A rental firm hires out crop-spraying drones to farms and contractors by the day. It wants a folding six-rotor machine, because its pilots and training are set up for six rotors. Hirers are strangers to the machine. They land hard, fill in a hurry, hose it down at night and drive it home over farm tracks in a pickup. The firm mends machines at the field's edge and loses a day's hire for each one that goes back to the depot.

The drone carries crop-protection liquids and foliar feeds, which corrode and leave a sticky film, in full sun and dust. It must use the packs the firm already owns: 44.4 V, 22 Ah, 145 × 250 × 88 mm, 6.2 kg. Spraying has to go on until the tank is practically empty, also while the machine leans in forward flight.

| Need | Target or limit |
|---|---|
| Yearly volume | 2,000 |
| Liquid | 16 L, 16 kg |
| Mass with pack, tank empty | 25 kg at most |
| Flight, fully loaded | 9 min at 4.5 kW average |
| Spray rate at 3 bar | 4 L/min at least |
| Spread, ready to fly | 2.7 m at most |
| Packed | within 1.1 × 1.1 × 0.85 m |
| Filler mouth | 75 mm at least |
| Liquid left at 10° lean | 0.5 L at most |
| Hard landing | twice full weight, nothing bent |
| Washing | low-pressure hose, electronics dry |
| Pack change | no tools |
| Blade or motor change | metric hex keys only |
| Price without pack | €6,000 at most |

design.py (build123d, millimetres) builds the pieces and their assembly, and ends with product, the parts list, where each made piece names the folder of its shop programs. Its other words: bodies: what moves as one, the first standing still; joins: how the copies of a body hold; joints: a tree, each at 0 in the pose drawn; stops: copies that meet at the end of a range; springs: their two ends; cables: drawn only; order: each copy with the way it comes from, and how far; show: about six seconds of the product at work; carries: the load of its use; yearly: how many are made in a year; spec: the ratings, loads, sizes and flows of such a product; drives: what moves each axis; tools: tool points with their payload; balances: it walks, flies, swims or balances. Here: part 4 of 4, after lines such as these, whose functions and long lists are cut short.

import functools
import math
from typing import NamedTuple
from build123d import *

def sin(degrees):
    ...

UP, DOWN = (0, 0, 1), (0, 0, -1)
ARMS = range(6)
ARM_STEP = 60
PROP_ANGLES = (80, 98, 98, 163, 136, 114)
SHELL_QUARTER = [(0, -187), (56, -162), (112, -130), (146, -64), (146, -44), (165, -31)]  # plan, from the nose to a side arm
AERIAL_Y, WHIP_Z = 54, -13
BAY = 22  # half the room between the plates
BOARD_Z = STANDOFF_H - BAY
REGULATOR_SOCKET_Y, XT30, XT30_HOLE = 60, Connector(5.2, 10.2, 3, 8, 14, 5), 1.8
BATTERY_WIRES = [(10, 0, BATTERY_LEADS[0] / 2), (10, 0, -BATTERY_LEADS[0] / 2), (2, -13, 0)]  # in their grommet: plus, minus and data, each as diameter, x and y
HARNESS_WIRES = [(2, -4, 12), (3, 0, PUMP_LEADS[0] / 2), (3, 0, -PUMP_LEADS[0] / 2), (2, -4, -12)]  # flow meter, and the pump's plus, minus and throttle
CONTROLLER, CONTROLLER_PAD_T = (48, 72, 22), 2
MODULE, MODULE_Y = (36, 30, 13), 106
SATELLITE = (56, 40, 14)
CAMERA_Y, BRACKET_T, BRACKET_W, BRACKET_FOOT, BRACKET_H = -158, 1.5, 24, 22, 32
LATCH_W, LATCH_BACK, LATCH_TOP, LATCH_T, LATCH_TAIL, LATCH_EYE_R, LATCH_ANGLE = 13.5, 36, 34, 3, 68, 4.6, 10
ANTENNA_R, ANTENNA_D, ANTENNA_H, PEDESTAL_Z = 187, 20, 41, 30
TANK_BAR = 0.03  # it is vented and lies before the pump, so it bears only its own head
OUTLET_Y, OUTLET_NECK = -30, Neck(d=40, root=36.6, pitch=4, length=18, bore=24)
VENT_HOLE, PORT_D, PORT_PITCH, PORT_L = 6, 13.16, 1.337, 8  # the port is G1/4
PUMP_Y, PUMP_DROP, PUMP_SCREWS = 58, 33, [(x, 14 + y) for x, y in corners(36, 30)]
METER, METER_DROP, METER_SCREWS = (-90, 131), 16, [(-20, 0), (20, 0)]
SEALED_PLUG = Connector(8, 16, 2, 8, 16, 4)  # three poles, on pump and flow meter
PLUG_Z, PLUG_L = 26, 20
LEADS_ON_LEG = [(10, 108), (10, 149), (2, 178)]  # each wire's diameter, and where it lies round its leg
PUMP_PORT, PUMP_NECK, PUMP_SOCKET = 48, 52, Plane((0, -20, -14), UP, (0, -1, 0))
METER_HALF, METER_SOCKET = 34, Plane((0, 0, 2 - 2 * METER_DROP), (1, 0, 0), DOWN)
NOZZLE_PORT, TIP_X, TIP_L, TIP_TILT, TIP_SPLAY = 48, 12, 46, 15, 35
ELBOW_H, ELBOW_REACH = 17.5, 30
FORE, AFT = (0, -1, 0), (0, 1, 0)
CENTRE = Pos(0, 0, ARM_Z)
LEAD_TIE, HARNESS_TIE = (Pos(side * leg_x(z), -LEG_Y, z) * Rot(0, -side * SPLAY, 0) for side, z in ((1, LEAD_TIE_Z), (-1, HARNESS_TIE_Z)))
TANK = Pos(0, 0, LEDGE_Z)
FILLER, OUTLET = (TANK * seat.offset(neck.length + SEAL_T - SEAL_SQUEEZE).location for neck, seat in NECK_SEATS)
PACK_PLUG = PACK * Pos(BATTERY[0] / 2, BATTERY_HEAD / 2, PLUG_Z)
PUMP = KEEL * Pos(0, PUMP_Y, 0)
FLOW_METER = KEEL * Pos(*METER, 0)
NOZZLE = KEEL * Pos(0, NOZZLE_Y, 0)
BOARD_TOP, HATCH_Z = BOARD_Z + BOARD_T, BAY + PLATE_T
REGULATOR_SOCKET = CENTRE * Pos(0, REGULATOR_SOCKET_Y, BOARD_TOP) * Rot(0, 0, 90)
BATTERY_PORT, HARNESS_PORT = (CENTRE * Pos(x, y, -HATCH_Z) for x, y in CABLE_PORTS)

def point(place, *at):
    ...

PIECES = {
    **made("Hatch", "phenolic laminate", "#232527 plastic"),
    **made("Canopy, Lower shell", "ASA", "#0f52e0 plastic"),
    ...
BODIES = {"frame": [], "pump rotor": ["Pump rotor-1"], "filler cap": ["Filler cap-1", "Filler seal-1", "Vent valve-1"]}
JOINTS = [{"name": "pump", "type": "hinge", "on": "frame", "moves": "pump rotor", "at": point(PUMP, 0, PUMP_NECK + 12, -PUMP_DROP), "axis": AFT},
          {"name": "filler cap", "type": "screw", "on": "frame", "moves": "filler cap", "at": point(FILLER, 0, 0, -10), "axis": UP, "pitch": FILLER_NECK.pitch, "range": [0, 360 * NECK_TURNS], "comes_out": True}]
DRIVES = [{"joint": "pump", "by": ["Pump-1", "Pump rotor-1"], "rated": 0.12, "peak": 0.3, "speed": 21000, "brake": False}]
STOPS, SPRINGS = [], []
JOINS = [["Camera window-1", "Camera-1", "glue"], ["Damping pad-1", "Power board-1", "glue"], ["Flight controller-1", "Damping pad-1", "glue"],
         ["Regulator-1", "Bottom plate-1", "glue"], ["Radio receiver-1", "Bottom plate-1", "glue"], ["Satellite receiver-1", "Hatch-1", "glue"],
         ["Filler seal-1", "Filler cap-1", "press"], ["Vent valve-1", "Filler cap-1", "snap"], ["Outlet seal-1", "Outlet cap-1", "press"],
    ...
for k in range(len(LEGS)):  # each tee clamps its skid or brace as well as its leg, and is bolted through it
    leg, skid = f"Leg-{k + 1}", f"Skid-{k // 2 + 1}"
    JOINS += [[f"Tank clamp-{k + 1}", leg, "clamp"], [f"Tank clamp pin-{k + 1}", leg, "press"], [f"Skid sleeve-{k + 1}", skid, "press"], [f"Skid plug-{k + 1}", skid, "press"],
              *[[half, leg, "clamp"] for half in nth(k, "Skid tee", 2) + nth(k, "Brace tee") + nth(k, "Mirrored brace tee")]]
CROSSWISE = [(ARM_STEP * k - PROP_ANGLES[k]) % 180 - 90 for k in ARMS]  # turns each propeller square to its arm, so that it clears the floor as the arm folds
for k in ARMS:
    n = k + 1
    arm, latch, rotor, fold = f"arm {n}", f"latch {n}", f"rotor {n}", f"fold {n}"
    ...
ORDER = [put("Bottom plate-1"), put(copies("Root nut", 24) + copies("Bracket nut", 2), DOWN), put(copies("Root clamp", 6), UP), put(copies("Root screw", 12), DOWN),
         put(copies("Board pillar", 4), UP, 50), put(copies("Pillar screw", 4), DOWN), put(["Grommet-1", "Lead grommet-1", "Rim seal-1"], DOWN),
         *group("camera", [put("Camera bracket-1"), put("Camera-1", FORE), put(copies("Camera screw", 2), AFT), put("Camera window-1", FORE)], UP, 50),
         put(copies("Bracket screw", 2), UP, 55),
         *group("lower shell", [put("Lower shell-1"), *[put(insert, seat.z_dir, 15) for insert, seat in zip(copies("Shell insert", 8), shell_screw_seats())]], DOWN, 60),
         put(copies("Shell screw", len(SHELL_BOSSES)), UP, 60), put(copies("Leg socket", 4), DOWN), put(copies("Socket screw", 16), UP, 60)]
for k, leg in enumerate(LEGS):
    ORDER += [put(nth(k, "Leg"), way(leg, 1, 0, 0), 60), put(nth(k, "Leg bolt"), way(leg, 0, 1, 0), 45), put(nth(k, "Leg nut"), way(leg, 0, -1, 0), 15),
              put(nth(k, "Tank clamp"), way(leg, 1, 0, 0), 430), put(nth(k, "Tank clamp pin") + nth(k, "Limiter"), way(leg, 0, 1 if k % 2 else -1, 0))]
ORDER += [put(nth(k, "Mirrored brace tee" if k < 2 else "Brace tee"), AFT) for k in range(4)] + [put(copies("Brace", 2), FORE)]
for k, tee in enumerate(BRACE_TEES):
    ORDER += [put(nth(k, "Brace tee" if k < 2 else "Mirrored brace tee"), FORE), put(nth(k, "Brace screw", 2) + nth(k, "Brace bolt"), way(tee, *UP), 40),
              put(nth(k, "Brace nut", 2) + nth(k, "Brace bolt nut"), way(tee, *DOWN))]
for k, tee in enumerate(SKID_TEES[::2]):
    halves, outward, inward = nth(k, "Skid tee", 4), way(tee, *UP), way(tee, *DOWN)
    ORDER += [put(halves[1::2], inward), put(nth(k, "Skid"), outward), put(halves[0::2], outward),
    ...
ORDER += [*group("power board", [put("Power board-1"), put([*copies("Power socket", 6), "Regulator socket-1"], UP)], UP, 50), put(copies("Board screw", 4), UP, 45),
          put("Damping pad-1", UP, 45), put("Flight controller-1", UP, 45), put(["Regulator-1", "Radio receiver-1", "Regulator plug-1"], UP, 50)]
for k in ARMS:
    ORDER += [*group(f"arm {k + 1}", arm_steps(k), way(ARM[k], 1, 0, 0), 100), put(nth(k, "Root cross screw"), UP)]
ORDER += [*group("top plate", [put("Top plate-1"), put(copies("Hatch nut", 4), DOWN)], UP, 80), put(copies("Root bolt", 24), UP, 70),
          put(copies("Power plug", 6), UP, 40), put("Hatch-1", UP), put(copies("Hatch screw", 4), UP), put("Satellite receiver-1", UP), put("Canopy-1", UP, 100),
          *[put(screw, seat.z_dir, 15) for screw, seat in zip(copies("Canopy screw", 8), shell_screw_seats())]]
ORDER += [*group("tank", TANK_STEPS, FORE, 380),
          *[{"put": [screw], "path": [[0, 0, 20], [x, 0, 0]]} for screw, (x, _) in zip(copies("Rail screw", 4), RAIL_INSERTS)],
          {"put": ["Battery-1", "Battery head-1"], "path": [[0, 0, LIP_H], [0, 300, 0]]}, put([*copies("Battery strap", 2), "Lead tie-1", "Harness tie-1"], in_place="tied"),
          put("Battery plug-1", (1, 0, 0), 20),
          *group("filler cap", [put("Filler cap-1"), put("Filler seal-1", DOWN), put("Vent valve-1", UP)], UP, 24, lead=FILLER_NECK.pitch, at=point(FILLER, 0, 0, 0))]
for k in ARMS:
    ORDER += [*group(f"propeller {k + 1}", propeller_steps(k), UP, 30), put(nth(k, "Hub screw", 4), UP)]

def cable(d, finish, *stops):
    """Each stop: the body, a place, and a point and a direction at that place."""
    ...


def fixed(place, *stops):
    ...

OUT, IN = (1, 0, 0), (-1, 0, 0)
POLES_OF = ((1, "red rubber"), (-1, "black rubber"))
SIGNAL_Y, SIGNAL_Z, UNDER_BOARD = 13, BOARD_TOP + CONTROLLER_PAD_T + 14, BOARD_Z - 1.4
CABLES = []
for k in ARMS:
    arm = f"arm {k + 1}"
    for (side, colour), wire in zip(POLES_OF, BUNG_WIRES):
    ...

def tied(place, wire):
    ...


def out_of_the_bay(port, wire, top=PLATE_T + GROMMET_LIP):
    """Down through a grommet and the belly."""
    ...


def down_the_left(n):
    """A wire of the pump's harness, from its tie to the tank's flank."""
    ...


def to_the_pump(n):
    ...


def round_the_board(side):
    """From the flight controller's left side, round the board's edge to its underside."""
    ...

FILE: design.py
for n, (side, colour) in enumerate(POLES_OF):
    y = side * XT30.pitch / 2
    CABLES += [cable(BATTERY_WIRES[n][0], colour, *out_of_the_bay(BATTERY_PORT, BATTERY_WIRES[n], BOARD_Z + HATCH_Z), *tied(LEAD_TIE, LEADS_ON_LEG[n]), *fixed(PACK_PLUG, ((PLUG_L, 0, -side * 8), IN))),
               cable(3, colour, *out_of_the_bay(HARNESS_PORT, HARNESS_WIRES[n + 1], BOARD_Z + HATCH_Z), *to_the_pump(n + 1)),
               cable(2, colour, *fixed(REGULATOR_SOCKET, ((0, -y, XT30.top), UP), ((7, -y, XT30.top + 7), OUT)), *fixed(CENTRE, ((y, MODULE_Y - 8, MODULE[2] - BAY), DOWN)))]
    x = SHELL_QUARTER[3][0]
    CABLES += [cable(2, "black rubber", *fixed(CENTRE, ((side * ANTENNA_R, ANTENNA_D / 2 + 1, PEDESTAL_Z + 5), AFT), ((side * (x + 12), AERIAL_Y, 0), (-side, 0, 0)),
                                              ((side * (x - 8), AERIAL_Y, 0), (-side, 0, 0)), ((side * 60, 42, 16), (-side, 0, 0)), ((side * 40, 42, 17), (-side, 0, 0)),
                                              ((side * 32, 42, HATCH_Z + 1), UP), ((side * 20, SATELLITE[1] / 2, HATCH_Z + 11), FORE))),
               cable(2.5, "black rubber", *fixed(CENTRE, ((side * 10, MODULE[1] / 2 - MODULE_Y, -16), AFT), ((side * 22, -79, -16), (side, 0.3, 0)), ((side * 62, -54, -16), (side, 0.5, 0)),
                                                ((side * (x - 8), -AERIAL_Y, WHIP_Z), (side, 0, 0)), ((side * (x + 3), -AERIAL_Y, WHIP_Z), (side, 0, 0)),
                                                ((side * 194, -AERIAL_Y, WHIP_Z - 16), (side, 0, -0.45))))]
CABLES += [cable(2.5, "grey rubber", *fixed(CENTRE, ((0, side * CONTROLLER[1] / 2, SIGNAL_Z), (0, side, 0)), ((0, side * (MODULE_Y - 10), SIGNAL_Z), (0, side, 0)),
                                           ((0, side * (MODULE_Y + 4), MODULE[2] - BAY), DOWN))) for side in (1, -1)]
for x, colour in ((-1.6, "red rubber"), (0, "black rubber"), (1.6, "grey rubber")):
    CABLES.append(cable(1.4, colour, *fixed(CENTRE, ((x - 17, -26, SIGNAL_Z + 8), (0, -1, 0.5)), ((x - 17, -42, HATCH_Z + 1), UP), ((x - 17, -SATELLITE[1] / 2, HATCH_Z + 12), AFT))))
for x, colour in POLES_OF:
    CABLES.append(cable(1.4, colour, *fixed(CENTRE, ((x, CAMERA_Y - 6, 9.5), UP), ((x, CAMERA_Y + 4, 17), AFT), ((x, -CONTROLLER[1] / 2, SIGNAL_Z + 5), AFT))))

CABLES += [cable(2, "grey rubber", *fixed(CENTRE, ((5, CAMERA_Y - 6, 9.5), UP), ((5, CAMERA_Y + 4, 17), AFT), ((5, -MODULE_Y - 10, MODULE[2] - BAY), DOWN))),
           cable(2, "black rubber", *fixed(CENTRE, ((14, CONTROLLER[1] / 2 - 4, -1), AFT), ((14, 69, -1), AFT), ((15, 75.5, -7.2), DOWN), ((17, 69, UNDER_BOARD), FORE), ((25, 6.5, UNDER_BOARD), FORE)),
                 *out_of_the_bay(BATTERY_PORT, BATTERY_WIRES[2]), *tied(LEAD_TIE, LEADS_ON_LEG[2]), *fixed(PACK_PLUG, ((PLUG_L, -5, 14), IN))),
           cable(2, "black rubber", *round_the_board(-1), *out_of_the_bay(HARNESS_PORT, HARNESS_WIRES[3]), *to_the_pump(3)),
           cable(2, "black rubber", *round_the_board(1), *out_of_the_bay(HARNESS_PORT, HARNESS_WIRES[0]), *down_the_left(0), *fixed(TANK, ((-136, 80, -140), (0.3, 0.9, -1))),
                 *fixed(FLOW_METER * METER_SOCKET.location, ((-9, 3, SEALED_PLUG.top + 9), (1, -0.4, 0)), ((0, 0, SEALED_PLUG.top), DOWN))),
           cable(12, "clear", *fixed(OUTLET, ((ELBOW_REACH - 18, 0, PORT_L + ELBOW_H), OUT), ((PUMP_PORT, 0, PORT_L + ELBOW_H), OUT)),
                 *fixed(PUMP, ((PUMP_PORT + (PUMP_Y - OUTLET_Y) / 2, (OUTLET_Y - PUMP_Y) / 2, -PUMP_DROP - 8), AFT), ((PUMP_PORT, 0, -PUMP_DROP), IN), ((PUMP_PORT - 18, 0, -PUMP_DROP), IN))),
           cable(12, "clear", *fixed(PUMP, ((18 - PUMP_PORT, 0, -PUMP_DROP), IN), ((-PUMP_PORT - 3, 0, -PUMP_DROP), IN)),
                 *fixed(FLOW_METER, ((0, -METER_HALF, -METER_DROP), AFT), ((0, 16 - METER_HALF, -METER_DROP), AFT))),
           cable(12, "clear", *fixed(FLOW_METER, ((0, METER_HALF - 16, -METER_DROP), AFT), ((0, METER_HALF, -METER_DROP), AFT)),
                 *fixed(NOZZLE, ((-NOZZLE_PORT, 0, -METER_DROP), OUT), ((18 - NOZZLE_PORT, 0, -METER_DROP), OUT)))]


def all_arms(joint, values):
    return {f"{joint} {k + 1}": values[k % len(values)] for k in ARMS}


def blades_inboard(angle):
    """Swings the blades of the crosswise propellers toward the body."""
    return {f"blade {k + 1}{letter}": side * angle * round(sin(PROP_ANGLES[k] - ARM_STEP * k + CROSSWISE[k])) for k in ARMS for letter, side in (("a", 1), ("b", -1))}


product = {
    "name": "Six-rotor crop sprayer, 16 L",
    "yearly": 2000,
    "pieces": PIECES,
    "bodies": BODIES,
    "joins": JOINS,
    "joints": JOINTS,
    "stops": STOPS,
    "springs": SPRINGS,
    "drives": DRIVES,
    "tools": [{"on": "Tank-1", "at": point(TANK, 0, -30, -30), "payload_kg": 16}],
    "balances": True,  # it flies
    # 44.4 V rail (50.4 V full): battery, anti-spark plug (400 A for 30 s), two 4 AWG leads, power board; 93 A in hover at 38 kg, 106 A at 41.4 kg, 390 A for seconds.
    #   Rotors 1 to 6: XT90 on the board, minus at its chamfer; two 12 AWG wires through the arm to an 80 A controller (65 A peak), a 75 A plug and three phase wires
    #   to the stator, and a throttle lead from the flight controller. They have no brake and no encoder.
    #   Pump: 5 A fuse on the board, two wires and a throttle lead to the plug on its own driver; 1.4 A.
    # 5 V rail: regulator on an XT30 behind a 2 A fuse, 5 A. It feeds the flight controller, and through it the camera (two wires, and video to the radio), the satellite
    #   receiver (three wires, and two antenna leads), the radio and the flow meter (a sheathed lead each). Each lamp board takes 5 V, 44 mA from its pod's controller.
    # Battery watch: the regulator's lead reports the rail's voltage, and a data lead from the battery plug the pack's current, charge and temperature.
    #   On either the flight controller warns, returns and lands.
    # Stopping: the radio disarms the drives, each controller cuts out without its throttle signal, and the battery plug isolates everything.
    # Liquid: tank, sump, strainer, elbow, pump, flow meter, anti-drip valve, two tips. The valve opens at 0.7 bar, and shuts the line when the pump stops.
    "cables": CABLES,
    "order": ORDER,
    "show": [{"move": {**all_arms("latch", [LATCH_ANGLE]), **all_arms("rotor", CROSSWISE)}, "seconds": 0.5},
             {"move": {**all_arms("fold", [50]), **blades_inboard(80)}, "seconds": 1},
             {"move": {**all_arms("fold", [0]), **blades_inboard(0)}, "seconds": 1},
             {"move": all_arms("latch", [0]), "seconds": 0.3},
             {"light": True, "seconds": 0.3},
             {"move": {**all_arms("rotor", [-2160, 2160]), "pump": 2160}, "seconds": 3.5, "steady": True}],
    "carries": [{"on": ["Tank-1"], "newtons": 160}],
    "spec": {"grams": 25400, "volts": 44.4, "watts": 4500, "run_hours": 0.15,  # the dry mass is an estimate, from the masses of frame, pods, tank and battery
             "loads": [{"on": "Pod mount-1", "newtons": 150, "way": UP},  # one rotor's full thrust
                       {"on": "Tank-1", "newtons": 600, "way": DOWN},  # liquid, battery, tank and pump at the 2.5 g of full thrust
                       {"in": "Tank-1", "bar": TANK_BAR}, {"in": "Filler cap-1", "bar": TANK_BAR}],
             "flows": [{"of": "water", "bar": TANK_BAR, "in": point(FILLER, 0, 0, -12), "out": point(OUTLET, 7, 0, PORT_L + ELBOW_H), "bore": 6}]},
}
